**Kick-off: wide-range vacuum transducer**

Builders of coaters, sputter plants and vacuum furnaces want to follow a chamber from atmosphere to high vacuum with one instrument on one port. We will build them an active gauge: a flanged sensor with its electronics, read by the plant controller. Plan for 3,000 a year.

**Fit**
- DN 25 ISO-KF flange to ISO 2861. For the clamp, the neck stays within 28 mm diameter for the first 9 mm behind the flange face.
- Customers' cables end in a 15-pole female D-sub with 4-40 UNC screws.
- At most 155 mm long, 80 mm wide, 60 mm high and 650 g. It hangs from its flange.

**Performance**
- 1000 to 1e-8 mbar; leak rate below 1e-9 mbar l/s.
- Logarithmic output within 0 to 10 V, RS485 with a settable address, and two changeover contacts for 24 V, 1 A.
- 24 V supply, at most 4.5 W.

**Conditions**
- 10 to 50 °C ambient, IP40.
- Chambers are baked with the flange at 140 °C.
- A failed gas regulator can put 6 bar absolute on the sensor.
- People lean on it: 80 N across its far end.
- No point above 60 V that a person can reach, also during service, may deliver more than 2 mA d.c.

**Service**
- Process deposits foul these sensors. Customers must be able to clean them on site with hand tools.
- A worn-out sensor must not cost them the electronics.

**Cost**
- Factory cost 280 euros, with modest tooling.

We have CNC machining, welding, a vacuum furnace, clean assembly, leak testing and a circuit board line. Regular suppliers cover castings, forgings, sheet metal, springs, plastics and rubber, extrusions, technical glass and ceramics, wire parts, printed parts, plating and painting, magnets and cable assemblies.

**Design reasoning**

**Eleven decades through one port**

No single principle covers 1000 to 1e-8 mbar. A heated wire (Pirani) reads from atmosphere to about 1e-3 mbar, where the gas carries too little heat away. Below that I have to ionise the gas. A hot-cathode gauge does it accurately, but its emitter takes a good share of the 4.5 W and is a fine part that nobody can scrape clean. A cold cathode needs only high voltage and a magnet, and the cathode itself can be plain steel parts that lift out. So I put a Pirani filament behind a cold cathode cell, in one bore. The controller turns on the high voltage below about 2e-3 mbar.

At 0.6 V per decade and 8.6 V at 1000 mbar, the output at 1e-8 mbar is 8.6 - 11 x 0.6 = 2.0 V. That leaves both ends of the 0 to 10 V range free for fault signals.

**What has to come apart**

Electronics fixed to the head would save a joint. But they would sit on a flange baked at 140 °C, and a worn head would scrap them. I split the gauge: the steel head stays on the chamber, the electronics pull off rearwards. Only a small high-Tg board with calibration memory and temperature sensor stays on the head, so that the calibration travels with its sensor.

The cell must open from the flange side. A welded-in cathode would be simpler, but can't be cleaned. The cup therefore slides into a 21 mm bore behind a DIN 472 circlip. Behind it come a wave washer (10 N), a foil with three points and a 1 mm disc on a ledge. The washer presses the cup forwards and the disc backwards, which earths both. The bore steps to 20 mm at 26 mm. A cup put in backwards stops there and covers the circlip groove, so the mistake shows.

**The discharge cell**

The cup is 18 mm inside and the anode is a 1.5 mm molybdenum rod, so the gap from anode to wall is (18 - 1.5)/2 = 8.25 mm. The foil's points end 1 mm from the anode and release the first electrons. The disc ends the discharge and screens the filament.

For the field I compare one long ring magnet with two short ones, like poles facing a 5 mm steel spacer. One ring filling the same 19 mm needs 19/14, or 36% more, magnet material, the dear part of the stack. The pair also acts as two opposed dipoles, so its stray field falls off faster. I choose two 50 x 28.5 x 7 mm neodymium rings of a 180 °C grade. I expect about 115 mT on the axis, to be measured.

Magnets and spacer weigh 2 x 70 + 51 = 191 g. With the steel body to carry as well, the sleeve and the whole housing become aluminium. A steel sleeve would also shunt the flux.

**A wall that holds vacuum, heat and 2.4 kV**

An elastomer seal behind the cell would be cheap, but it permeates and outgasses into a dead end, just where I want to read 1e-8 mbar. I use alumina insulators brazed into a nickel-plated Kovar header, because Kovar and alumina grow nearly alike. The body is 304L and grows much more. So the header meets it only at a 0.5 mm rim on a 0.5 mm wall, which gives and keeps the weld's heat off the ceramics. A laser fuses the rim.

At 6 bar absolute the header sees 0.5 MPa x π/4 x 23² = 208 N. Spread round the 21.5 mm wall that is 3.1 N per mm. It acts about 0.6 mm out and bends the 0.5 mm rim to 3.1 x 0.6 x 6/0.5² = 45 MPa. The body's growth in a bake strains the rim too and isn't in this sum; I still have to work it out for repeated bakes.

Sputtered metal would bridge the anode's insulator. A small Kovar cap seals the anode to the insulator's nose, and its skirt shades the ceramic.

The high-voltage module gives at most 3 kV, through 2 megohms: no more than 1.5 mA into a short, or 1.2 mA when set to the working 2.4 kV. Its feed also runs through a loop in the head plug. The plug's pins engage 5.4 mm and the anode 6.8 mm, so the feed parts before the anode does.

**Housing and the hand on its end**

The two large boards, one 51 x 68 mm plus a small tongue, the other 48 x 86.4 mm, total about 7,800 mm². As one board about 74 mm wide they would be 105 mm long, and the gauge 53 + 105 + 8 = 166 mm: too long. I stack them in an oval case and plug them into each other and into the head, with no wires. A tongue on the main board reaches into the head's hollow end, which shrouds the pins.

The electronics ride on the head's 27.95 mm shank in a collar. A ring 6 mm long would do for looks, but the 0.05 mm play would let the far end wander by about a millimetre. With a long spigot the bearing length is 23.5 mm and the wander 0.2 mm. A guide pin enters the keyway 10 mm from home, before any contact meets. One cone-point screw locks pull and turn. Its seat lies 0.2 mm ahead of it, so tightening draws the collar's lip onto the shank's end.

With 80 N at the rear cap, the body's weakest section, at the circlip groove, carries 80 x 124.6 = 9,970 N mm on 1,334 mm³, or 7.5 MPa, where 304L yields at about 170 MPa. The two front cap screws are worse off. Pushed upwards, each takes 80 x 86.5/18.5/2 = 187 N, about 37 MPa in an M3.

**Making 3,000 a year for 280 euros**

- Body, cup, header, sputter shield, sleeve and collar are turned. The body's seal face and bore are cut in one chucking; body and cup are electropolished.
- Disc, foil and spacer are laser cut, which needs no tools.
- Insulators and beads are pressed and fired alumina, ground only where they are brazed. Posts are headed wire; anode and earth pins are cut wire.
- The case is a 6063 extrusion with board slots and screw ports in its section, so sawing and facing are its only machining.
- The cost aim decides the caps. Two die-casting tools would give each cap its own openings as cast. I take one tool and mill the casting two ways.
- The seals are moulded TPE. A land on each cap stops on the case and limits the 1 mm web to 0.8 mm, a 20% squeeze. The land can also close the electrical shield, but only if it and the case's ends are kept free of paint and anodising, which the drawn finishes don't provide yet.

I buy magnets, filament, circlip, washer, screws, guide pin, connectors, switches, LEDs and the high-voltage module.

**Order of assembly**

The feedthrough is brazed in one furnace run, air side up. The filament is welded on, the header is welded into the body, and the head is leak-tested. Disc, foil, washer, cup and circlip follow from the front. The head board is soldered on at the back. Magnets and spacer are bonded into the sleeve, which slides on from the rear and is locked. The boards are plugged together, fixed to the rear cap and slid into the case. The front cap with its collar closes it. The unit plugs onto the head, is locked and calibrated.

**Check against the brief**

The program's ratings go beyond the brief, as targets still to be proven: 5e-9 mbar, 10 bar, a 160 °C bake, 5 to 60 °C ambient and 100 N. The verdicts here are on the brief's own figures.

- Flange and clamp room: met; 28 mm neck, first shoulder 10 mm behind the face.
- Cable: met, 15-pole male D-sub with 4-40 posts.
- Size: met, 138.8 mm long over the posts, 69 mm wide over the seals, 53 mm high at the sleeve.
- Mass: rated at 555 g, but the drawn parts add up to about 580 g, which leaves about 70 g of the 650 g for the components not drawn yet; to be weighed.
- Range and leak rate: to be tested.
- Output: the scaling fits 0 to 10 V. The address switch is provided; the circuits for output, RS485 and contacts aren't drawn yet, so all this is to be tested.
- Power: budget 3 W plus 0.8 W for the relays, 3.8 W; to be tested.
- Ambient: to be tested. The head's sensor is to correct the Pirani reading; neither it nor the memory is in the model yet.
- IP40: to be tested. The widest openings are the 0.5 mm rings round button and address switch, which the board's play in its slots can widen on one side.
- Bake-out: to be tested, with the electronics off. I estimate magnets and head board at 110 °C or less.
- 6 bar: the pressure's 45 MPa in the rim is low against Kovar's yield of about 270 MPa; brazes and weld to be proof-tested, also after bakes. The KF joint needs an outer centring ring and a clamp that opens only with a tool, which the manual must demand.
- 80 N: to be tested. Body and cap screws are lightly stressed, but the front cap's 2.5 mm floor has to bend between its own screws and the collar's. I must work that out before the casting tool is ordered.
- 2 mA: 1.5 mA at worst by the resistor; to be tested, once resistor and feed loop are drawn.
- Cleaning: met for cup, foil and disc, with a key for the lock screw and circlip pliers. Anode and sputter shield stay in the head and can only be cleaned in place. The filament can't be scraped; whether rinsing cleans it is to be tested. Electronics reused: met.
- Cost: not costed; to be worked out against the 280 euros before release. One cap casting, one extrusion, laser-cut discs and wire-free assembly serve it.

I accept three weak spots. A broken filament means a new head, since it sits behind the weld. The head may be baked through its flange but not in an oven, because magnets and head board must stay cooler than the flange. And the cell is a dead end without through flow, so it can't be purged.

design.py (build123d, millimetres) builds the pieces and their assembly, and ends with product, the parts list, where each made piece names the folder of its shop programs. Its other words: bodies: what moves as one, the first standing still; joins: how the copies of a body hold; joints: a tree, each at 0 in the pose drawn; after: joints that move first; holds_by: the pair that keeps a setting, or hand, or load; stops: copies that meet at the end of a range; order: each copy with the way it comes from, and how far; show: about six seconds of the product at work; stands: false if it is held, hung or bolted down; mounted: what a wall, door or bench holds; comes_out: pulls right out; yearly: how many are made in a year; spec: the ratings, loads, sizes and flows of such a product. Part 1 of 2:

FILE: design.py
"""Combined Pirani and inverted magnetron vacuum transducer, DN 25 ISO-KF."""
from math import acos, cos, degrees, radians, sin, tan

from build123d import *


# Names that end in _AT are distances behind the flange face; _X is across as seen from the rear; _Z is above the axis.
# Body. Flange: ISO 2861 DN 25 KF
FLANGE_D, FLANGE_RIM, FLANGE_TAPER = 40, 3, 15
RECESS_D, RECESS_DEEP = 26.2, 2.5
NECK_D, BORE_D, EDGE = 28, 21, 0.3
NECK_AT = FLANGE_RIM + (FLANGE_D - NECK_D) / 2 * tan(radians(FLANGE_TAPER))
SHOULDER_D, SHOULDER_L = 30, 0.8
FIT, GAP = 0.05, 0.2  # play of sliding and brazed seats; room at each end of the magnet unit
SHANK_D, BODY_L, CELL_D, LEAD_IN = NECK_D - FIT, 61, 18, 0.5
STEP_D, STEP_AT = 20, 26  # a cup that goes in reversed stops here and covers the circlip's groove
SHROUD_D, HEAD_BOARD_AT = 25, 48.5  # the shank's hollow end seats the head board and shields all pins
KEYWAY_W, KEYWAY_DEEP, KEYWAY_AT = 3.3, 1.8, HEAD_BOARD_AT + 0.3  # for head board and guide pin
SEAT_DEEP = 1.8  # 90 degree seats of the two set screws

# Discharge cell. Circlip and groove: DIN 472 21 x 1
CLIP_T, CLIP_B, CLIP_EYE, CLIP_GAP, CLIP_TURN = 1, 2.4, 2, 56, -45
GROOVE_D, GROOVE_W = 22, 1.1
CUP_AT, CUP_D, CUP_TURN = 10.5, BORE_D - 0.1, -20
CUP_L, CUP_FLOOR, CUP_LAND, CUP_END_D = 20.5, 2, 14.5, STEP_D - 0.2
INLET_D, INLET_CIRCLE, INLETS, EYE_D, INLET_EDGE = 4.5, 13, 6, 5.5, 0.2
AID_T, AID_POINTS, AID_ROOT, AID_TIP, AID_GAP, AID_RING = 0.2, 3, 3, 0.3, 1, 2
DISC_D, DISC_T = STEP_D - 0.3, 1
WAVE_D, WAVE_BORE, WAVE_T, WAVE_H, WAVE_PRESS = 19.8, 17.2, 0.25, 0.8, 0.2
AID_AT = CUP_AT + CUP_L + WAVE_H
DISC_AT = AID_AT + AID_T
LEDGE_AT = DISC_AT + DISC_T

# Feedthrough and Pirani
HEADER_D, HEADER_T, HEADER_L, HEADER_AT = 21.5, 2.5, 6, 40.5
WELD_D, LIP_T, ROOM_D, FLARE_AT = 23, 0.5, 22.5, 38.5
RIM_EDGE = 0.15  # clears the turned corner of the body's ledge, so that the rim lies flat
WELD_AT, AIR_AT = HEADER_AT + HEADER_L - LIP_T, HEADER_AT + HEADER_T
ROOM_AT = FLARE_AT + (ROOM_D - CELL_D) / 2
CERAMIC_FIT, PIN_PLAY = 0.12, 0.2  # 0.025 of metallising and 0.035 of filler a side; pins pass the bare bores freely
ANODE_D, ANODE_L, ANODE_AT, WIRE_EDGE = 1.5, 47, 13, 0.2
INSULATOR_D, INSULATOR_L, INSULATOR_AT, STEM_D, RIB_D, RIB_L = 5, 17, 35.5, 4.5, 7, 1.5
NOSE_L = HEADER_AT - INSULATOR_AT
SHIELD_D, SHIELD_BORE, SHIELD_L, SHIELD_T, HUB_D, HUB_L = 7.5, 6.5, 3, 0.4, 2.3, 2
BEAD_D, BEAD_L, BEAD_HEAD = 3, 3.5, 4
POST_D, POST_L, POST_AT, POST_FLANGE, POST_FLANGE_T = 1, 15, 36, 2.2, 0.3
POST_SEAT = HEADER_AT + BEAD_L - POST_AT
POST_X, POST_Z, EARTH_L, EARTH_DEEP = 4, 6, 9.5, 1.5
POSTS = [(-POST_X, POST_Z), (POST_X, POST_Z)]
EARTH_PINS = [(-POST_X, -POST_Z), (POST_X, -POST_Z)]
COIL_D, COIL_L, COIL_AT = 0.3, 9, 37

# Magnet unit
SLEEVE_D, SLEEVE_L, SLEEVE_AT, SLEEVE_BORE, SLEEVE_EDGE, POCKET_EDGE = 53, 25 - GAP, 11, 50.4, 0.5, 0.2
MAGNET_D = 50
MAGNET_BORE, MAGNET_L, SPACER_T, GLUE_BED = 28.5, 7, 5, 0.5  # the bed takes up the stack's scatter
POCKET_L = 2 * MAGNET_L + SPACER_T + GLUE_BED
SLEEVE_SCREW = (POCKET_L + SLEEVE_L) / 2  # from the sleeve's front
LABEL_L, LABEL_W, LABEL_T, LABEL_R, LABEL_AT = 36, 14, 0.1, 1.5, 22.5
AXIS = SLEEVE_D / 2

# Collar and M3 screws
COLLAR_D, COLLAR_L = 44, 6
COLLAR_AT = SLEEVE_AT + SLEEVE_L + GAP
COLLAR_DEEP, COLLAR_LEAD, STOP_D, STOP_T = BODY_L - COLLAR_AT, 1, 25.5, 1  # its bore ends at a lip
LOCK_AT = COLLAR_AT + COLLAR_L / 2
DRAW = 0.2  # the lock screw's seat lies so far ahead of it that its cone draws the lip onto the shank
SEATS_AT = (SLEEVE_AT + SLEEVE_SCREW, LOCK_AT - DRAW)
SPIGOT_D, BOLT_R, BOLT_ANGLES = 32, 19, (30, 150, 210, 330)
BOLTS = [(BOLT_R * cos(radians(a)), BOLT_R * sin(radians(a))) for a in BOLT_ANGLES]
M3, M3_PITCH, M3_CORE, M3_CLEAR = 3, 0.5, 2.5, 3.4
SET_L, SET_TIP, SET_WELL, BOLT_L = 8, 0.75, 4, 8
SET_TIP_R = SHANK_D / 2 - SEAT_DEEP + SET_TIP / 2
GUIDE_D, GUIDE_L, GUIDE_HEAD, GUIDE_DOME, GUIDE_AT = 3, 5, 5.2, 1.8, 52.5  # ISO 8746
SCREW_L, SCREW_HEAD, SCREW_SUNK, SINK_D = 16, 5.5, 0.5, 6

# Case section: two side arcs, a belly arc, and a flat between two ears
SIDE_R, SIDE_X, SIDE_Z, BELLY_R = 23, 10, 3.5, 44
FLAT_Z, EAR_R, EAR_ANGLE, EAR_FLANK = 21.5, 0.8, 55, 45
HOUSING_L, CASE_L = 92, 81
FRONT_AT = COLLAR_AT + COLLAR_L
REAR_AT = FRONT_AT + HOUSING_L
CAP_STOP = (HOUSING_L - CASE_L) / 2
CASE_AT = FRONT_AT + CAP_STOP
PORT_X, PORT_Z = 29, 2
PORTS = [(-PORT_X, PORT_Z), (PORT_X, PORT_Z)]
PORT_D = 2.75  # DIN 7500-2 hole for a thread-forming M3 in aluminium
WALL, PORT_SLIT, PORT_TURN, SLOT_DEEP, SLOT_PLAY, DIE_R = 1.6, 1.3, -25, 1.5, 0.25, 0.4
OVERLAY_W, OVERLAY_L, OVERLAY_T, OVERLAY_R = 42, 79, 0.2, 0.5

# Caps and seals
SEAL_W, SEAL_PROUD, SEAL_R = 2.6, 1.5, 1
SEAL_WEB, SEAL_GAP = 1, 0.8  # free and squeezed, 60 Shore A
CAP_L, CAP_DRAFT, CAP_R = CAP_STOP - SEAL_GAP, 3, 0.5
CAP_FLOOR, CAP_WALL, CORE_DRAFT, LAND_IN, BOSS_D = 2.5, 2, 7, 1, 6

# Boards. Main and control board hang parts down; _Z is the parts side.
BOARD_T, PITCH, PIN, PIN_HOLE, TAIL = 1.6, 2.54, 0.64, 1, 2.4
HEAD_BOARD_D, HEAD_BOARD_EYE, TAB_W, TAB_ROOT, TAB_TIP = SHROUD_D - 0.2, 6, KEYWAY_W - 0.2, 11.8, 13.6
MAIN_W, MAIN_L, MAIN_AT, MAIN_Z = 51, 78, 53.2, PITCH
TONGUE_X, TONGUE_W, TONGUE_L = -11, 15.5, BODY_L + STOP_T + 1 - MAIN_AT
CONTROL_W, CONTROL_L, CONTROL_AT, CONTROL_Z = 48, 86.4, 44.8, 16.5
CREEP_X, CREEP_L, CREEP_W = -2.8, 24, 1.4
PLUG_X, LINK_X, LINK_AT, PIN_OUT, SOCKET_L = -7.5, -10, 92, 6, 8.5
LINK_BODY = CONTROL_Z - MAIN_Z - BOARD_T - SOCKET_L  # plugged home, the boards stand as far apart as their slots
MODULE_X, MODULE_AT, MODULE_SIZE = 14, 88, (11.5, 29, 6.5)

# Rear fittings. Plug: IEC 60807-3 DA-15 with 4-40 UNC posts
DSUB_UP, DSUB_POSTS, DSUB_PITCH, DSUB_ROWS = 6.3, 33.3, 2.77, 2.84
DSUB_FLANGE, DSUB_DEEP, SHELL_W, SHELL_H, SHELL_L, SHELL_R = (39.2, 12.6), 12.5, 25.3, 8.4, 6, 2.6
UNC4, UNC4_PITCH, HEX_AF, HEX_L, LOCK_HOLE = 2.84, 0.635, 4.75, 4.8, 3.2
PANEL_T, DSUB_POCKET, DSUB_PLAY = 1.5, (41, 14.4, 2.2), 0.8
DSUB_Z = MAIN_Z - DSUB_UP
HEX_POSTS = [(-DSUB_POSTS / 2, DSUB_Z), (DSUB_POSTS / 2, DSUB_Z)]
KEY_UP, KEY_D, KEY_L, KEY_TRAVEL, ROTOR_D = 3.5, 2.8, 3.5, 0.25, 4.5
LED_HOLE, KEY_HOLE, ROTOR_HOLE, LEG_HOLE = 3.4, 3.8, 5.5, 1.3
ADDRESS_X, STATUS_X, KEY_X, RELAY_LED_X = 16.5, 8, 1, (-6, -11.5)
KEY_Z, KEYS_AT = CONTROL_Z - KEY_UP, CONTROL_AT + CONTROL_L
LED_HOLES = [(-x, KEY_Z) for x in (STATUS_X, *RELAY_LED_X)]


def two_rows(columns):
    return [((k - (columns - 1) / 2) * PITCH, y) for k in range(columns) for y in (-PITCH / 2, PITCH / 2)]


# Solder tails of the units on the boards, in pin order, from each unit's origin
PLUG_PINS, LINK_PINS = two_rows(3), two_rows(8)
HEAD_SOCKET_PINS = [(x, 11.4 - y) for x, y in PLUG_PINS]
ANODE_SOCKET_PINS = [(0, 2.5), (0, 7.5)]
MODULE_PINS = [(x * PITCH, y * PITCH) for y in (5, -5) for x in (-1.5, 1.5)]
DSUB_FACE = [(((n - 1) / 2 - k) * DSUB_PITCH, row * DSUB_ROWS / 2) for n, row in ((8, 1), (7, -1)) for k in range(n)]
DSUB_PINS = [(x, -9.9 - z) for x, z in DSUB_FACE]
DSUB_LOCKS = [(x, -9.9) for x, _ in HEX_POSTS]
LED_PINS = [(-PITCH / 2, -4), (PITCH / 2, -4)]
KEY_PINS, KEY_LEGS = [(-2.25, -2.5), (2.25, -2.5)], [(-3.5, -5), (3.5, -5)]
ADDRESS_PINS = [(x, y - 3.5) for x, y in two_rows(3)]

ON_BASE = (Align.CENTER, Align.CENTER, Align.MIN)
BEHIND = (Align.CENTER, Align.MIN, Align.MIN)
BEFORE = (Align.CENTER, Align.MAX, Align.MIN)


def turned(*corners):
    """A solid of revolution about z, from (diameter, z) corners."""
    with BuildPart() as part:
        with BuildSketch(Plane.XZ):
            with BuildLine():
                Polyline(*[(d / 2, z) for d, z in corners], close=True)
            make_face()
        revolve(axis=Axis.Z)
    return part.part


def ring(outside, bore, length, edge=0):
    with BuildPart() as part:
        Cylinder(outside / 2, length, align=ON_BASE)
        if bore:
            Hole(bore / 2)
        if edge:
            chamfer(part.edges().filter_by(GeomType.CIRCLE), edge)
    return part.part


def from_below(radius, z):
    """On the underside of a round piece, facing out."""
    return Plane((0, -radius, z), x_dir=(0, 0, 1), z_dir=(0, -1, 0))


# ---- Sensor head

def make_body():
    shoulder, groove = SLEEVE_AT - GAP, CUP_AT - GROOVE_W
    with BuildPart() as body:
        add(turned((0, 0), (FLANGE_D, 0), (FLANGE_D, FLANGE_RIM), (NECK_D, NECK_AT), (NECK_D, shoulder - SHOULDER_L),
                   (SHOULDER_D, shoulder - SHOULDER_L), (SHOULDER_D, shoulder), (SHANK_D, shoulder), (SHANK_D, BODY_L), (0, BODY_L)))
        chamfer(body.edges().sort_by(Axis.Z)[-1], LEAD_IN)
        for d, start, end in ((RECESS_D, 0, RECESS_DEEP), (BORE_D, 0, STEP_AT), (GROOVE_D, groove, CUP_AT),
                              (STEP_D, 0, LEDGE_AT), (CELL_D, 0, BODY_L), (ROOM_D, ROOM_AT, BODY_L),
                              (WELD_D, WELD_AT, BODY_L), (SHROUD_D, HEAD_BOARD_AT, BODY_L)):
            with Locations((0, 0, start)):
                Cylinder(d / 2, end - start, align=ON_BASE, mode=Mode.SUBTRACT)
        with Locations((0, 0, FLARE_AT)):
            Cone(CELL_D / 2, ROOM_D / 2, ROOM_AT - FLARE_AT, align=ON_BASE, mode=Mode.SUBTRACT)
        face, recess, *_, board_seat, _, end = body.edges().filter_by(GeomType.CIRCLE).group_by(Axis.Z)
        chamfer([*face, *[step.sort_by(SortBy.RADIUS)[0] for step in (recess, board_seat, end)]], EDGE)
        with BuildSketch(from_below(SHANK_D / 2 - KEYWAY_DEEP, BODY_L)):
            SlotCenterToCenter(2 * (BODY_L - KEYWAY_AT), KEYWAY_W)
        extrude(amount=KEYWAY_W, mode=Mode.SUBTRACT)
        with Locations(*[from_below(SHANK_D / 2 - SEAT_DEEP, z) for z in SEATS_AT]):
            Cone(0, 2 * SEAT_DEEP, 2 * SEAT_DEEP, align=ON_BASE, mode=Mode.SUBTRACT)
    return body.part


def make_cathode_cup():
    with BuildPart() as cup:
        add(ring(CUP_D, 0, CUP_LAND, INLET_EDGE))
        add(ring(CUP_END_D, 0, CUP_L, INLET_EDGE))
        with Locations((0, 0, CUP_FLOOR)):
            Cylinder(CELL_D / 2, CUP_L, align=ON_BASE, mode=Mode.SUBTRACT)
        with Locations(Rot(180, 0, 0)):
            CounterSinkHole(EYE_D / 2, EYE_D / 2 + INLET_EDGE, counter_sink_angle=90)
            with PolarLocations(INLET_CIRCLE / 2, INLETS):
                CounterSinkHole(INLET_D / 2, INLET_D / 2 + INLET_EDGE, counter_sink_angle=90)
    return cup.part


def make_ignition_aid():
    """Foil points that face the anode and emit the first electrons."""
    root, tip = DISC_D / 2 - AID_RING, ANODE_D / 2 + AID_GAP
    with BuildPart() as aid:
        with BuildSketch():
            Circle(DISC_D / 2)
            Circle(root, mode=Mode.SUBTRACT)
            with PolarLocations(0, AID_POINTS):
                Polygon((root, -AID_ROOT / 2), (root, AID_ROOT / 2), (tip, AID_TIP / 2), (tip, -AID_TIP / 2), align=None)
        extrude(amount=AID_T)
    return aid.part


def make_cathode_disc():
    """Ends the discharge and screens the filament; gas passes through its eye."""
    return ring(DISC_D, EYE_D, DISC_T)


def make_wave_washer():
    """Presses the cup against the circlip and the disc against its ledge, and earths both; drawn a little into the cup."""
    rise, turns = (WAVE_H + WAVE_PRESS - WAVE_T) / 2, [radians(a) for a in range(0, 360, 10)]
    rims = [Edge.make_spline([(d / 2 * cos(a), d / 2 * sin(a), rise + rise * cos(3 * a)) for a in turns], periodic=True)
            for d in (WAVE_BORE, WAVE_D)]
    with BuildPart() as washer:
        extrude(Face.make_surface_from_curves(*rims), amount=WAVE_T, dir=(0, 0, 1))
    return washer.part


def make_circlip():
    outer = GROOVE_D / 2
    eyes = dict(radius=outer - 1.3 * CLIP_EYE, count=2, start_angle=-90 - CLIP_GAP / 2, angular_range=2 * CLIP_GAP)
    gap = outer * tan(radians(CLIP_GAP / 2))
    with BuildPart() as clip:
        with BuildSketch():
            Circle(outer)
            with Locations((0, -0.2 * CLIP_B)):
                Circle(outer - 0.8 * CLIP_B, mode=Mode.SUBTRACT)
            Polygon((0, 0), (-gap, -outer), (gap, -outer), align=None, mode=Mode.SUBTRACT)
            with PolarLocations(**eyes):
                Circle(0.9 * CLIP_EYE)
                with Locations((CLIP_EYE, 0)):
                    Rectangle(2 * CLIP_EYE, 1.8 * CLIP_EYE)
                Circle(CLIP_EYE / 2, mode=Mode.SUBTRACT)
            Circle(outer, mode=Mode.INTERSECT)
        extrude(amount=CLIP_T)
    return clip.part


def make_header():
    """Only its thin rim meets the body, and the weld fuses all of that. The gap round its lip is open to the vacuum;
    the lip keeps the weld's heat and the body's growth from the ceramics."""
    with BuildPart() as header:
        Cylinder(HEADER_D / 2, HEADER_L, align=ON_BASE)
        chamfer(header.edges().sort_by(Axis.Z)[0], LEAD_IN)
        with Locations((0, 0, HEADER_L - LIP_T)):
            Cylinder((WELD_D - FIT) / 2, LIP_T, align=ON_BASE)
        chamfer(header.edges().filter_by(GeomType.CIRCLE).group_by(SortBy.RADIUS)[-1].sort_by(Axis.Z)[0], RIM_EDGE)
        with Locations((0, 0, HEADER_T)):
            Cylinder(HEADER_D / 2 - LIP_T, HEADER_L, align=ON_BASE, mode=Mode.SUBTRACT)
            Hole(INSULATOR_D / 2)
            with Locations(*POSTS):
                Hole(BEAD_D / 2)
            with Locations(*EARTH_PINS):
                Hole((POST_D + FIT) / 2, EARTH_DEEP)  # blind, on the air side
    return header.part


def make_insulator(stock=0):
    """Its nose's end and its land in the header are ground for the braze."""
    with BuildPart() as insulator:
        with Locations((0, 0, -stock)):
            Cylinder(STEM_D / 2, INSULATOR_L + stock, align=ON_BASE)
        chamfer(insulator.edges().sort_by(Axis.Z)[-1], EDGE)
        with Locations((0, 0, NOSE_L)):
            Cylinder((INSULATOR_D - CERAMIC_FIT) / 2 + stock, HEADER_T, align=ON_BASE)
        with Locations((0, 0, NOSE_L + HEADER_T)):
            Cylinder(RIB_D / 2, RIB_L, align=ON_BASE)
        Hole((ANODE_D + PIN_PLAY) / 2)
    return insulator.part


def make_sputter_shield():
    """Seals the anode to the insulator's nose at z = 0; its skirt hides the ceramic from the discharge."""
    return turned((ANODE_D + FIT, -HUB_L), (HUB_D, -HUB_L), (HUB_D, -SHIELD_T), (SHIELD_D, -SHIELD_T),
                  (SHIELD_D, SHIELD_L), (SHIELD_BORE, SHIELD_L), (SHIELD_BORE, 0), (ANODE_D + FIT, 0))


def make_bead(stock=0):
    with BuildPart() as bead:
        Cylinder((BEAD_D - CERAMIC_FIT) / 2 + stock, HEADER_T, align=ON_BASE)
        with Locations((0, 0, HEADER_T)):
            Cylinder(BEAD_HEAD / 2, BEAD_L - HEADER_T + stock, align=ON_BASE)
        Hole((POST_D + PIN_PLAY) / 2)
    return bead.part


def make_anode():
    return ring(ANODE_D, 0, ANODE_L, WIRE_EDGE)


def make_post():
    """Its flange seats and seals on the bead's head."""
    with BuildPart() as post:
        add(ring(POST_D, 0, POST_L, WIRE_EDGE))
        with Locations((0, 0, POST_SEAT)):
            Cylinder(POST_FLANGE / 2, POST_FLANGE_T, align=ON_BASE)
    return post.part


def make_earth_pin():
    return ring(POST_D, 0, EARTH_L, WIRE_EDGE)


def make_filament():
    with BuildPart() as coil:
        Cylinder(COIL_D / 2, COIL_L, rotation=(0, 90, 0))
    return coil.part


def make_magnet():
    return ring(MAGNET_D, MAGNET_BORE, MAGNET_L, EDGE)


def make_spacer():
    """Soft steel between the like poles leads their flux out sideways, so both magnets cling to it, with 20 N."""
    return ring(MAGNET_D - 0.2, MAGNET_BORE + 0.2, SPACER_T)


def make_sleeve():
    with BuildPart() as sleeve:
        add(ring(SLEEVE_D, NECK_D, SLEEVE_L, SLEEVE_EDGE))
        Cylinder(SLEEVE_BORE / 2, POCKET_L, align=ON_BASE, mode=Mode.SUBTRACT)
        chamfer(sleeve.edges().group_by(Axis.Z)[0].sort_by(SortBy.RADIUS)[0], POCKET_EDGE)
        with Locations(from_below(SLEEVE_D / 2, SLEEVE_SCREW)):
            CounterBoreHole(M3 / 2, M3_CLEAR / 2, SET_WELL, SLEEVE_D / 2)
    return sleeve.part


def make_label():
    radius = (SLEEVE_D + LABEL_T) / 2
    half = degrees(LABEL_L / 2 / radius)
    with BuildPart() as label:
        with BuildSketch(Plane.YZ.rotated((0, 0, -half))):
            with Locations((radius, 0)):
                Rectangle(LABEL_T, LABEL_W)
        revolve(axis=Axis.Z, revolution_arc=2 * half)
        fillet(label.edges().group_by(SortBy.LENGTH)[0], LABEL_R)
    return label.part


# ---- Housing

def make_collar():
    """Its spigot runs on into the case and bears on the shank to its end."""
    with BuildPart() as collar:
        add(ring(COLLAR_D, 0, COLLAR_L, EDGE))
        Cylinder(SPIGOT_D / 2 - FIT, COLLAR_DEEP + STOP_T, align=ON_BASE)
        chamfer(collar.edges().sort_by(Axis.Z)[-1], EDGE)
        Hole(STOP_D / 2)
        Cylinder(NECK_D / 2, COLLAR_DEEP, align=ON_BASE, mode=Mode.SUBTRACT)
        chamfer(collar.edges().group_by(Axis.Z)[0].sort_by(SortBy.RADIUS)[0], COLLAR_LEAD)
        with Locations(*BOLTS):
            Hole(M3 / 2)
        with Locations(from_below(SPIGOT_D / 2, GUIDE_AT - COLLAR_AT)):
            Hole(GUIDE_D / 2, SPIGOT_D / 2)
        with Locations(from_below(COLLAR_D / 2, COLLAR_L / 2)):
            Hole(M3 / 2, COLLAR_D / 2)
    return collar.part


def outline(grow=0, ears=True):
    """The case's section, grown all round."""
    meet = degrees(acos(SIDE_X / (BELLY_R - SIDE_R)))  # where side and belly are tangent
    centre, flat = Vector(SIDE_X, SIDE_Z), FLAT_Z + grow
    with BuildSketch(mode=Mode.PRIVATE) as section:
        with BuildLine():
            side = CenterArc(centre, SIDE_R + grow, -meet, meet + (EAR_ANGLE if ears else 90))
            end = side @ 1
            if ears:
                tip = JernArc(end, side % 1, EAR_R + grow, 90 - EAR_ANGLE + EAR_FLANK) @ 1
                end = Line(tip, (tip.X - (tip.Y - flat) / tan(radians(EAR_FLANK)), flat)) @ 1
            mirror(about=Plane.YZ)
            Line(end, (-end.X, end.Y))
            RadiusArc(side @ 0, (-(side @ 0).X, (side @ 0).Y), BELLY_R + grow)
        make_face()
        if not ears:
            split(bisect_by=Plane.XZ.offset(-flat))
            fillet(section.vertices().group_by(Axis.Y)[-1], CAP_WALL)
    return section.sketch


def make_case():
    with BuildSketch() as room:
        add(outline(-WALL, ears=False))
        for side in (-1, 1):
            with Locations((side * PORT_X, PORT_Z)):
                Circle(PORT_D / 2 + WALL, mode=Mode.SUBTRACT)
            for width, z, top in ((MAIN_W, MAIN_Z, MAIN_Z + BOARD_T + WALL), (CONTROL_W, CONTROL_Z, FLAT_Z)):
                with Locations((side * (width - SLOT_DEEP), top)):  # board guides
                    Rectangle(width, top - z + WALL, align=(Align.CENTER, Align.MAX), mode=Mode.SUBTRACT)
            with Locations(Location((side * PORT_X, PORT_Z), side * PORT_TURN)):
                Circle(PORT_D / 2)
                Rectangle(PORT_SLIT, PORT_D + WALL, align=(Align.CENTER, Align.MAX))
        for width, z in ((MAIN_W, MAIN_Z), (CONTROL_W, CONTROL_Z)):
            with Locations((0, z + BOARD_T / 2)):
                Rectangle(width + 2 * SLOT_PLAY, BOARD_T + 2 * SLOT_PLAY)
        fillet(room.vertices().filter_by(lambda v: abs(v.X) > SIDE_R - 1), DIE_R)
    with BuildPart() as case:
        with BuildSketch():
            add(outline())
            add(room.sketch, mode=Mode.SUBTRACT)
        extrude(amount=CASE_L)
    return case.part


def cap_casting():
    """Both caps are milled from this casting. Its outer face is z = 0."""
    with BuildPart() as cap:
        with BuildSketch(Plane.XY.offset(CAP_L)):
            add(outline())
        extrude(amount=-CAP_L)
        draft(cap.faces().filter_by(Plane.XY, reverse=True), Plane.XY.offset(CAP_L), -CAP_DRAFT)
        fillet(cap.edges().group_by(Axis.Z)[0], CAP_R)
        with BuildPart() as land:  # bears on the case all round and limits the seal's squeeze
            with BuildSketch(Plane.XY.offset(CAP_L)):
                add(outline(-LAND_IN, ears=False))
            extrude(amount=SEAL_GAP)
            draft(land.faces().filter_by(Plane.XY, reverse=True), Plane.XY.offset(CAP_L), CAP_DRAFT)
        with BuildPart(mode=Mode.SUBTRACT) as hollow:
            with BuildSketch(Plane.XY.offset(CAP_STOP)) as mouth:
                add(outline(-CAP_WALL, ears=False))
                with Locations(*PORTS):
                    Circle(BOSS_D / 2, mode=Mode.SUBTRACT)
                fillet(mouth.vertices().filter_by(lambda v: abs(v.X) > PORT_X), CAP_WALL)
            extrude(amount=CAP_FLOOR - CAP_STOP)
            draft(hollow.faces().filter_by(Plane.XY, reverse=True), Plane.XY.offset(CAP_L), -CORE_DRAFT)
            fillet(hollow.edges().group_by(Axis.Z)[0], 0.8)
    return cap.part


def cap_blank():
    with BuildPart() as cap:
        add(cap_casting())
        with Locations(*[Location((x, z, SCREW_SUNK), (180, 0, 0)) for x, z in PORTS]):
            CounterSinkHole(M3_CLEAR / 2, SINK_D / 2, counter_sink_angle=90)
    return cap.part


def make_front_cap():
    with BuildPart() as cap:
        add(cap_blank())
        Hole(SPIGOT_D / 2)
        with Locations(*BOLTS):
            Hole(M3_CLEAR / 2)
    return cap.part


def dee(grow):
    """The inside of the D-sub's shell, grown all round, wide side up."""
    with BuildSketch(mode=Mode.PRIVATE) as shape:
        Trapezoid(SHELL_W + 2 * SHELL_R * (tan(radians(50)) - 1), SHELL_H, 80, rotation=180)
        fillet(shape.vertices(), SHELL_R)
        if grow:
            offset(amount=grow)
    return shape.sketch


def make_rear_cap():
    with BuildPart() as cap:
        add(cap_blank())
        with BuildSketch(Plane((0, DSUB_Z, PANEL_T))):
            RectangleRounded(*DSUB_POCKET)
        extrude(amount=CAP_FLOOR, mode=Mode.SUBTRACT)
        with BuildSketch(Plane((0, DSUB_Z, 0))):
            add(dee(DSUB_PLAY), rotation=180)
        extrude(amount=PANEL_T, mode=Mode.SUBTRACT)
        with Locations(*HEX_POSTS):
            Hole(LOCK_HOLE / 2)
        with Locations(*LED_HOLES):
            Hole(LED_HOLE / 2)
        with Locations((-KEY_X, KEY_Z)):
            Hole(KEY_HOLE / 2)
        with Locations((-ADDRESS_X, KEY_Z)):
            Hole(ROTOR_HOLE / 2)
    return cap.part


def make_seal():
    """A band round the joint, with a web between cap and case; drawn free."""
    with BuildPart() as seal:
        with BuildSketch():
            add(outline(SEAL_PROUD))
        extrude(amount=SEAL_W / 2, both=True)
        fillet(seal.faces().filter_by(Plane.XY).edges(), SEAL_R)
        for side in (-1, 1):
            with BuildSketch(Plane.XY.offset(side * SEAL_WEB / 2)):
                add(outline())
            extrude(amount=side * SEAL_W, mode=Mode.SUBTRACT)
        with BuildSketch():
            add(outline(0.1 - LAND_IN, ears=False))
        extrude(amount=SEAL_W, both=True, mode=Mode.SUBTRACT)
    return seal.part


def make_overlay():
    with BuildPart() as overlay:
        with BuildSketch():
            RectangleRounded(OVERLAY_W, OVERLAY_L, OVERLAY_R)
        extrude(amount=OVERLAY_T)
    return overlay.part


# ---- Boards. Each unit: reference, its place on the board, its tails.

HEAD_UNITS = {"J1": ((PLUG_X, 0), PLUG_PINS)}
MAIN_UNITS = {"J1": ((0, REAR_AT - PANEL_T - MAIN_AT), DSUB_PINS),
              "J2": ((PLUG_X, 0), HEAD_SOCKET_PINS),
              "J3": ((0, 0), ANODE_SOCKET_PINS),
              "J4": ((LINK_X, LINK_AT - MAIN_AT), LINK_PINS),
              "A1": ((MODULE_X, MODULE_AT - MAIN_AT), MODULE_PINS)}
CONTROL_UNITS = {"J1": ((LINK_X, LINK_AT - CONTROL_AT), LINK_PINS),
                 "SW1": ((KEY_X, CONTROL_L), KEY_PINS),
                 "SW2": ((ADDRESS_X, CONTROL_L), ADDRESS_PINS),
                 **{f"D{k}": ((x, CONTROL_L), LED_PINS) for k, x in enumerate((STATUS_X, *RELAY_LED_X), 1)}}
POST_HOLE = POST_D + 0.3


def head_board_outline():
    with BuildSketch() as shape:
        Circle(HEAD_BOARD_D / 2)
        split(bisect_by=Plane.XZ.offset(TAB_ROOT), keep=Keep.BOTTOM)
        Rectangle(TAB_W, TAB_TIP, align=(Align.CENTER, Align.MAX))  # lies in the keyway and lines the plug up with it
        fillet(shape.vertices().sort_by_distance((0, 0))[:2], 0.5)
        Circle(HEAD_BOARD_EYE / 2, mode=Mode.SUBTRACT)
    return shape.sketch


def main_board_outline():
    """Its tongue carries both sockets into the head; a slot parts the anode's from the other."""
    with BuildSketch() as shape:
        with Locations((0, MAIN_L)):
            Rectangle(MAIN_W, MAIN_L - TONGUE_L, align=(Align.CENTER, Align.MAX))
        with Locations((TONGUE_X, 0)):
            Rectangle(TONGUE_W, TONGUE_L, align=(Align.MIN, Align.MIN))
        fillet(shape.vertices(), 1)
        with Locations((CREEP_X, 0)):
            SlotOverall(2 * CREEP_L, CREEP_W, rotation=90, mode=Mode.SUBTRACT)
    return shape.sketch


def control_board_outline():
    with BuildSketch() as shape:
        RectangleRounded(CONTROL_W, CONTROL_L, 1, align=(Align.CENTER, Align.MIN))
    return shape.sketch


def bare_board(shape, units, large=(), large_d=0):
    with BuildPart() as board:
        extrude(shape, BOARD_T)
        for place, pins in units.values():
            with Locations(place), Locations(*pins):
                Hole(PIN_HOLE / 2)
        if large:
            with Locations(*large):
                Hole(large_d / 2)
    return board.part


def make_head_board():
    return bare_board(head_board_outline(), HEAD_UNITS, POSTS + EARTH_PINS, POST_HOLE)


def make_main_board():
    locks = [Vector(MAIN_UNITS["J1"][0]) + lock for lock in DSUB_LOCKS]
    return bare_board(main_board_outline(), MAIN_UNITS, locks, LOCK_HOLE)


def make_control_board():
    legs = [Vector(CONTROL_UNITS["SW1"][0]) + leg for leg in KEY_LEGS]
    return bare_board(control_board_outline(), CONTROL_UNITS, legs, LEG_HOLE)


# ---- Bought units on the boards: the board's parts side is z = 0, +y points to the rear

def tails(pins, top=0):
    with BuildPart(mode=Mode.PRIVATE) as legs:
        with Locations(*[(x, y, -TAIL) for x, y in pins]):
            Box(PIN, PIN, TAIL + top, align=ON_BASE)
    return legs.part


def facing_rear(up, y=0):
    return Plane((0, y, up), x_dir=(-1, 0, 0), z_dir=(0, 1, 0))


def make_pin_header(pins, body=PITCH):
    with BuildPart() as header:
        Box(len(pins) / 2 * PITCH, 2 * PITCH, body, align=ON_BASE)
        add(tails(pins, body + PIN_OUT))
    return header.part


def socket_strip(pins):
    """Its mouths are at z = 0."""
    with BuildPart(mode=Mode.PRIVATE) as strip:
        Box(len(pins) / 2 * PITCH, 2 * PITCH, SOCKET_L, align=ON_BASE)
        with Locations(*pins):
            Box(PIN, PIN, PIN_OUT + 0.5, align=ON_BASE, mode=Mode.SUBTRACT)
    return strip.part


def make_link_socket():
    with BuildPart() as socket:
        add(Location((0, 0, SOCKET_L), (180, 0, 0)) * socket_strip(LINK_PINS))
        add(tails(LINK_PINS))
    return socket.part


def make_head_socket():
    with BuildPart() as socket:
        add(facing_rear(PITCH) * socket_strip(PLUG_PINS))
        for (x, y), (_, row) in zip(HEAD_SOCKET_PINS, PLUG_PINS):
            add(tails([(x, y)], PITCH - row + PIN / 2))
            with Locations((x, SOCKET_L, PITCH - row - PIN / 2)):
                Box(PIN, y - SOCKET_L, PIN, align=BEHIND)
    return socket.part


def make_anode_socket():
    with BuildPart() as socket:
        Box(4.5, 11, 5, align=BEHIND)
        with Locations(Plane((0, 0, MAIN_Z), x_dir=(1, 0, 0), z_dir=(0, -1, 0))):
            Box(ANODE_D, 2 * ANODE_D, 18, mode=Mode.SUBTRACT)  # between its two contact leaves
            CounterSinkHole(ANODE_D / 4, 1.8, 2, 90)
        add(tails(ANODE_SOCKET_PINS))
    return socket.part


def make_hv_module():
    with BuildPart() as module:
        Box(*MODULE_SIZE, align=ON_BASE)
        add(tails(MODULE_PINS))
    return module.part


def make_dsub():
    face = facing_rear(DSUB_UP)
    with BuildPart() as plug:
        Box(DSUB_FLANGE[0], 4, DSUB_FLANGE[1], align=BEFORE)
        Box(DSUB_FLANGE[0], DSUB_DEEP, 2.5, align=BEFORE)
        Box(SHELL_W, DSUB_DEEP, 10.5, align=BEFORE)
        with BuildSketch(face):
            add(dee(0.4))
            add(dee(0), mode=Mode.SUBTRACT)
            with Locations(*DSUB_FACE):
                Circle(0.5)
        extrude(amount=SHELL_L)
        with Locations(face), GridLocations(DSUB_POSTS, 0, 2, 1):
            Hole(UNC4 / 2)
        add(tails(DSUB_PINS))
        with Locations(*DSUB_LOCKS):
            Cylinder(LOCK_HOLE / 2 - 0.05, 2 * TAIL)
    return plug.part


def make_led():
    with BuildPart() as led:
        with Locations(facing_rear(KEY_UP, -2)):
            Cylinder(1.9, 1, align=ON_BASE)
            Cylinder(1.5, 5.2, align=ON_BASE)
        fillet(led.edges().sort_by(Axis.Y)[-1], 1.4)
        add(tails(LED_PINS, KEY_UP + PIN / 2))
        with Locations(*[(x, y, KEY_UP - PIN / 2) for x, y in LED_PINS]):
            Box(PIN, 2, PIN, align=BEHIND)
    return led.part


def make_switch_body(pins, stem):
    with BuildPart() as body:
        Box(7.2, 6.5, 2 * KEY_UP, align=BEFORE)
        with Locations(facing_rear(KEY_UP)):
            Hole(stem / 2 + FIT, 2)
        add(tails(pins))
    return body.part


def make_button():
    """It ends 1 below the cap's face and is pressed with a pen."""
    return ring(KEY_D, 0, KEY_L, 0.2)


def make_rotor():
    with BuildPart() as rotor:
        add(ring(ROTOR_D, 0, 4.6, 0.2))
        with Locations(rotor.faces().sort_by(Axis.Z)[-1]):
            Box(0.7, 3, 2, mode=Mode.SUBTRACT)
    return rotor.part


# ---- Fasteners

def make_set_screw():
    with BuildPart() as screw:
        add(turned((0, 0), (M3, 0), (M3, (M3 - SET_TIP) / 2 - SET_L), (SET_TIP, -SET_L), (0, -SET_L)))
        with BuildSketch():
            RegularPolygon(0.75, 6, major_radius=False)
        extrude(amount=-2, mode=Mode.SUBTRACT)
    return screw.part


def make_guide_pin():
    """Keys the electronics to the head before the contacts meet, and keeps a twist off the feedthrough."""
    with BuildPart() as pin:
        add(turned((0, GUIDE_DOME), (GUIDE_HEAD, GUIDE_DOME), (GUIDE_HEAD, 0), (GUIDE_D, 0), (GUIDE_D, -GUIDE_L), (0, -GUIDE_L)))
        fillet(pin.edges().sort_by(Axis.Z)[-1], GUIDE_DOME - 0.1)
        chamfer(pin.edges().sort_by(Axis.Z)[0], EDGE)
    return pin.part


def make_collar_screw():
    with BuildPart() as screw:
        add(turned((0, 2.4), (5.6, 2.4), (5.6, 0), (M3, 0), (M3, -BOLT_L), (0, -BOLT_L)))
        fillet(screw.edges().sort_by(Axis.Z)[-1], 1.3)
        with Locations((0, 0, 2.4)), PolarLocations(0, 2, angular_range=180):
            Box(2.8, 0.6, 3, mode=Mode.SUBTRACT)
    return screw.part


def make_cap_screw():
    """z = 0 is the mouth of its countersink."""
    with BuildPart() as screw:
        add(turned((0, 0), (SCREW_HEAD, 0), (SCREW_HEAD, (SCREW_HEAD - SINK_D) / 2), (M3, (M3 - SINK_D) / 2),
                   (M3, -SCREW_L), (0, -SCREW_L)))
        with BuildSketch():  # six-lobe drive, size 10
            Circle(1.4)
            with PolarLocations(1.5, 6):
                Circle(0.5, mode=Mode.SUBTRACT)
        extrude(amount=-1.1, mode=Mode.SUBTRACT)
    return screw.part


def make_hex_post():
    with BuildPart() as post:
        with BuildSketch():
            RegularPolygon(HEX_AF / 2, 6, major_radius=False, rotation=30)
        extrude(amount=HEX_L)
        Cylinder(UNC4 / 2, 2 * HEX_L)
        with Locations((0, 0, HEX_L)):
            Hole(UNC4 / 2, HEX_L - 1)
    return post.part


# ---- Places in the product

def rearward(y, x=0, z=0, turn=0):
    return Location(Plane((-x, y, AXIS + z), x_dir=(-1, 0, 0), z_dir=(0, 1, 0))) * Rot(0, 0, turn)


def forward(y, x=0, z=0):
    return Location((-x, y, AXIS + z), (90, 0, 0))


def underneath(y, radius):
    return Location((0, y, AXIS - radius), (180, 0, 0))


MAIN_PLACE = Location((0, MAIN_AT, AXIS + MAIN_Z + BOARD_T), (0, 180, 0))
CONTROL_PLACE = Location((0, CONTROL_AT, AXIS + CONTROL_Z + BOARD_T), (0, 180, 0))


def on_main(ref):
    return MAIN_PLACE * Pos(*MAIN_UNITS[ref][0], BOARD_T)


def on_control(ref):
    return CONTROL_PLACE * Pos(*CONTROL_UNITS[ref][0], BOARD_T)

if __name__ == "__main__":
    bead, post, earth_pin, magnet, seal, led = make_bead(), make_post(), make_earth_pin(), make_magnet(), make_seal(), make_led()
    set_screw, collar_screw, cap_screw, hex_post = make_set_screw(), make_collar_screw(), make_cap_screw(), make_hex_post()
    assembly = Compound(children=[
        rearward(0) * make_body(),  # Body-1
        rearward(CUP_AT - CLIP_T, turn=CLIP_TURN) * make_circlip(),  # Circlip-1
        rearward(CUP_AT, turn=CUP_TURN) * make_cathode_cup(),  # Cathode cup-1
        rearward(AID_AT) * make_ignition_aid(),  # Ignition aid-1
        rearward(DISC_AT) * make_cathode_disc(),  # Cathode disc-1
        forward(AID_AT) * make_wave_washer(),  # Wave washer-1
        rearward(HEADER_AT) * make_header(),  # Header-1
        rearward(INSULATOR_AT) * make_insulator(),  # Insulator-1
        rearward(INSULATOR_AT) * make_sputter_shield(),  # Sputter shield-1
        rearward(ANODE_AT) * make_anode(),  # Anode-1
        *[rearward(HEADER_AT, *p) * bead for p in POSTS],  # Bead
        *[rearward(POST_AT, *p) * post for p in POSTS],  # Post
        *[rearward(AIR_AT - EARTH_DEEP, *p) * earth_pin for p in EARTH_PINS],  # Earth pin
        rearward(COIL_AT, 0, POST_Z + (POST_D + COIL_D) / 2) * make_filament(),  # Filament-1
        *[rearward(SLEEVE_AT + k * (MAGNET_L + SPACER_T)) * magnet for k in (0, 1)],  # Magnet
        rearward(SLEEVE_AT + MAGNET_L) * make_spacer(),  # Spacer-1
        rearward(SLEEVE_AT) * make_sleeve(),  # Sleeve-1
        rearward(LABEL_AT) * make_label(),  # Label-1
        rearward(HEAD_BOARD_AT) * make_head_board(),  # Head board-1
        rearward(HEAD_BOARD_AT + BOARD_T, PLUG_X) * make_pin_header(PLUG_PINS),  # Head plug-1
        rearward(COLLAR_AT) * make_collar(),  # Collar-1
        underneath(GUIDE_AT, SPIGOT_D / 2 - FIT) * make_guide_pin(),  # Guide pin-1
        underneath(SEATS_AT[0], SET_TIP_R + SET_L) * set_screw,  # Set screw-1
        underneath(LOCK_AT, SET_TIP_R + SET_L + DRAW) * set_screw,  # Set screw-2
        *[rearward(FRONT_AT + CAP_FLOOR, *p) * collar_screw for p in BOLTS],  # Collar screw
        rearward(FRONT_AT) * make_front_cap(),  # Front cap-1
        rearward(CASE_AT) * make_case(),  # Case-1
        forward(REAR_AT) * make_rear_cap(),  # Rear cap-1
        *[rearward(y) * seal for y in (CASE_AT - SEAL_GAP / 2, CASE_AT + CASE_L + SEAL_GAP / 2)],  # Seal
        *[forward(FRONT_AT + SCREW_SUNK, *p) * cap_screw for p in PORTS],  # Cap screw
        *[rearward(REAR_AT - SCREW_SUNK, *p) * cap_screw for p in PORTS],  # Cap screw
        Pos(0, CASE_AT + CASE_L / 2, AXIS + FLAT_Z) * make_overlay(),  # Overlay-1
        MAIN_PLACE * make_main_board(),  # Main board-1
        on_main("J1") * make_dsub(),  # D-sub plug-1
        on_main("J2") * make_head_socket(),  # Head socket-1
        on_main("J3") * make_anode_socket(),  # Anode socket-1
        on_main("J4") * Location((0, 0, -BOARD_T), (0, 180, 0)) * make_pin_header(LINK_PINS, LINK_BODY),  # Link plug-1
        on_main("A1") * make_hv_module(),  # HV module-1
        *[rearward(REAR_AT, *p) * hex_post for p in HEX_POSTS],  # Hex post
        CONTROL_PLACE * make_control_board(),  # Control board-1
        on_control("J1") * make_link_socket(),  # Link socket-1
        on_control("SW1") * make_switch_body(KEY_PINS + KEY_LEGS, KEY_D),  # Push switch-1
        rearward(KEYS_AT - 2 + KEY_TRAVEL, KEY_X, KEY_Z) * make_button(),  # Button-1
        on_control("SW2") * make_switch_body(ADDRESS_PINS, ROTOR_D),  # Address switch-1
        rearward(KEYS_AT - 2, ADDRESS_X, KEY_Z) * make_rotor(),  # Address rotor-1
        on_control("D1") * led,  # Status LED-1
        *[on_control(ref) * led for ref in ("D2", "D3")],  # Relay LED
    ])


def made(folder, material, finish, **more):
    return {"folder": folder, "material": material, "finish": finish, **more}


def bought(name, material, finish, grams, **more):
    return {"bought": name, "material": material, "finish": finish, "grams": grams, **more}


def thread(male, d, pitch, start, end):
    return {"male": male, "d": d, "pitch": pitch, "from": start, "to": end}


def put(copies, way=None, travel=20):
    return {"put": copies.split(", "), **({"from": way, "travel": travel} if way else {})}


FRONT, REAR, ABOVE, BELOW = [0, -1, 0], [0, 1, 0], [0, 0, 1], [0, 0, -1]
PUSH_SWITCH = "right-angle tactile switch, 1.6 N, 12 V 50 mA"
CODE_SWITCH = "right-angle rotary code switch, 16 detents, 24 V 25 mA"
UNLOCKED, PULLED_OFF = 1440, 30

product = {
    "name": "Pirani and cold cathode vacuum transducer, DN 25 ISO-KF",
    "yearly": 3000,
    "pieces": {
        "Body": made("body", "stainless steel 304L", "polished stainless steel"),
        "Cathode cup": made("cathode_cup", "stainless steel 304L", "stainless steel"),
        "Ignition aid": made("ignition_aid", "stainless steel 304L", "stainless steel"),
        "Cathode disc": made("cathode_disc", "stainless steel 304L", "stainless steel"),
        "Header": made("header", "nickel alloy Kovar", "nickel"),
        "Insulator": made("insulator", "ceramic Al2O3", "white ceramic"),
        "Bead": made("bead", "ceramic Al2O3", "white ceramic"),
        "Anode": made("anode", "molybdenum", "steel"),
        "Sputter shield": made("sputter_shield", "nickel alloy Kovar", "nickel"),
        "Post": made("post", "nickel alloy Kovar", "nickel"),
        "Earth pin": made("earth_pin", "nickel alloy 200", "steel"),
        "Spacer": made("spacer", "mild steel S235", "zinc steel"),
        "Sleeve": made("sleeve", "aluminium 6061-T6", "polished aluminium"),
        "Label": made("label", "polyester film", "white plastic"),
        "Collar": made("collar", "aluminium 6061-T6", "black anodised"),
        "Front cap": made("front_cap", "aluminium A380", "black paint"),
        "Rear cap": made("rear_cap", "aluminium A380", "black paint"),
        "Case": made("case", "aluminium 6063-T6", "anodised aluminium"),
        "Seal": made("seal", "TPE", "black rubber"),
        "Overlay": made("overlay", "polyester film", "#70757f plastic"),
        "Head board": made("head_board", "FR4", "green plastic"),
        "Main board": made("main_board", "FR4", "green plastic"),
        "Control board": made("control_board", "FR4", "green plastic"),
        "Circlip": bought("bore circlip DIN 472 21 x 1, groove 22 x 1.1", "stainless spring steel 301", "stainless steel", 1, flexible=True),
        "Wave washer": bought("wave spring washer 19.8 x 17.2 x 0.25, free height 1.3, 10 N at 0.8", "stainless spring steel 301", "stainless steel", 0.2, flexible=True),
        "Filament": bought("coiled tungsten heater wire 0.01, 50 ohm hot, 0.1 W", "tungsten", "steel", 0.001),
        "Magnet": bought("ring magnet 50 x 28.5 x 7, magnetised along, neodymium 180 C grade", "magnet NdFeB", "nickel", 70),
        "Guide pin": bought("grooved pin 3 x 5, round head, steel, ISO 8746", "mild steel", "zinc steel", 0.45),
        "Set screw": bought("cone point set screw ISO 4027 M3 x 8, with locking patch", "stainless steel 304", "stainless steel", 0.3,
                            threads=[thread(True, M3, M3_PITCH, [0, 0, 0], [0, 0, (M3 - SET_TIP) / 2 - SET_L])]),
        "Collar screw": {"bought": "ISO7045 M3x8", "finish": "stainless steel"},  # fitted with threadlocker
        "Cap screw": bought("thread-forming countersunk screw DIN 7500 M, M3 x 16", "steel", "blackened steel", 0.8,
                            threads=[thread(True, M3, -M3_PITCH, [0, 0, (M3 - SINK_D) / 2], [0, 0, -SCREW_L])]),
        "Hex post": bought("D-sub jack screw 4-40 UNC, 4.8 + 4.8, with locking patch", "brass", "nickel", 0.8,
                           threads=[thread(True, UNC4, UNC4_PITCH, [0, 0, 0], [0, 0, -HEX_L])]),
        "D-sub plug": bought("D-sub 15 male connector, right-angle, 4-40 inserts, 3 A", "steel", "nickel", 10,  # brass pins, plastic insert
                             threads=[thread(False, UNC4, UNC4_PITCH, [x, 0, DSUB_UP], [x, -4, DSUB_UP]) for x, _ in HEX_POSTS]),
        "Head plug": bought("board-to-board plug 2x3, pitch 2.54, tails 2.4", "brass", "gold", 0.4),  # pins in an LCP strip
        "Head socket": bought("board-to-board socket 2x3, pitch 2.54, right-angle", "PBT-GF30", "black plastic", 0.5),
        "Anode socket": bought("board socket for a 1.5 pin, right-angle, sprung contact in PTFE, 3 kV", "PTFE", "white plastic", 0.5),
        "Link plug": bought("board-to-board plug 2x8, pitch 2.54, raised body 3.9, tails 2.4", "brass", "gold", 1),  # pins in a plastic strip
        "Link socket": bought("board-to-board socket 2x8, pitch 2.54, tails 2.4", "PBT-GF30", "black plastic", 1),
        "HV module": bought("isolated proportional HV module, 5 V to 3 kV, 1 W", "cast epoxy", "black plastic", 6),
        "Push switch": bought(PUSH_SWITCH, "PA6", "black plastic", 0.5),
        "Button": bought(PUSH_SWITCH, "acetal (POM)", "grey plastic", 0.05),
        "Address switch": bought(CODE_SWITCH, "PA6", "grey plastic", 0.6),
        "Address rotor": bought(CODE_SWITCH, "acetal (POM)", "white plastic", 0.1),
        "Status LED": bought("green LED 3 mm, right-angle leads, 2 V 20 mA", "cast epoxy", "green plastic", 0.15),
        "Relay LED": bought("yellow LED 3 mm, right-angle leads, 2 V 20 mA", "cast epoxy", "yellow plastic", 0.15),
    },
    "bodies": {
        "head": ["Body-1"],
        "electronics": ["Collar-1", "Guide pin-1", "Front cap-1", "Case-1", "Rear cap-1", "Overlay-1", "Main board-1", "D-sub plug-1",
                        "Head socket-1", "Anode socket-1", "Link plug-1", "HV module-1", "Control board-1", "Link socket-1",
                        "Push switch-1", "Address switch-1", "Status LED-1",
                        *[f"{name}-{k}" for name in ("Seal", "Hex post", "Relay LED") for k in (1, 2)],
                        *[f"{name}-{k}" for name in ("Collar screw", "Cap screw") for k in (1, 2, 3, 4)]],
        "lock screw": ["Set screw-2"],
        "button": ["Button-1"],
        "rotor": ["Address rotor-1"],
    },
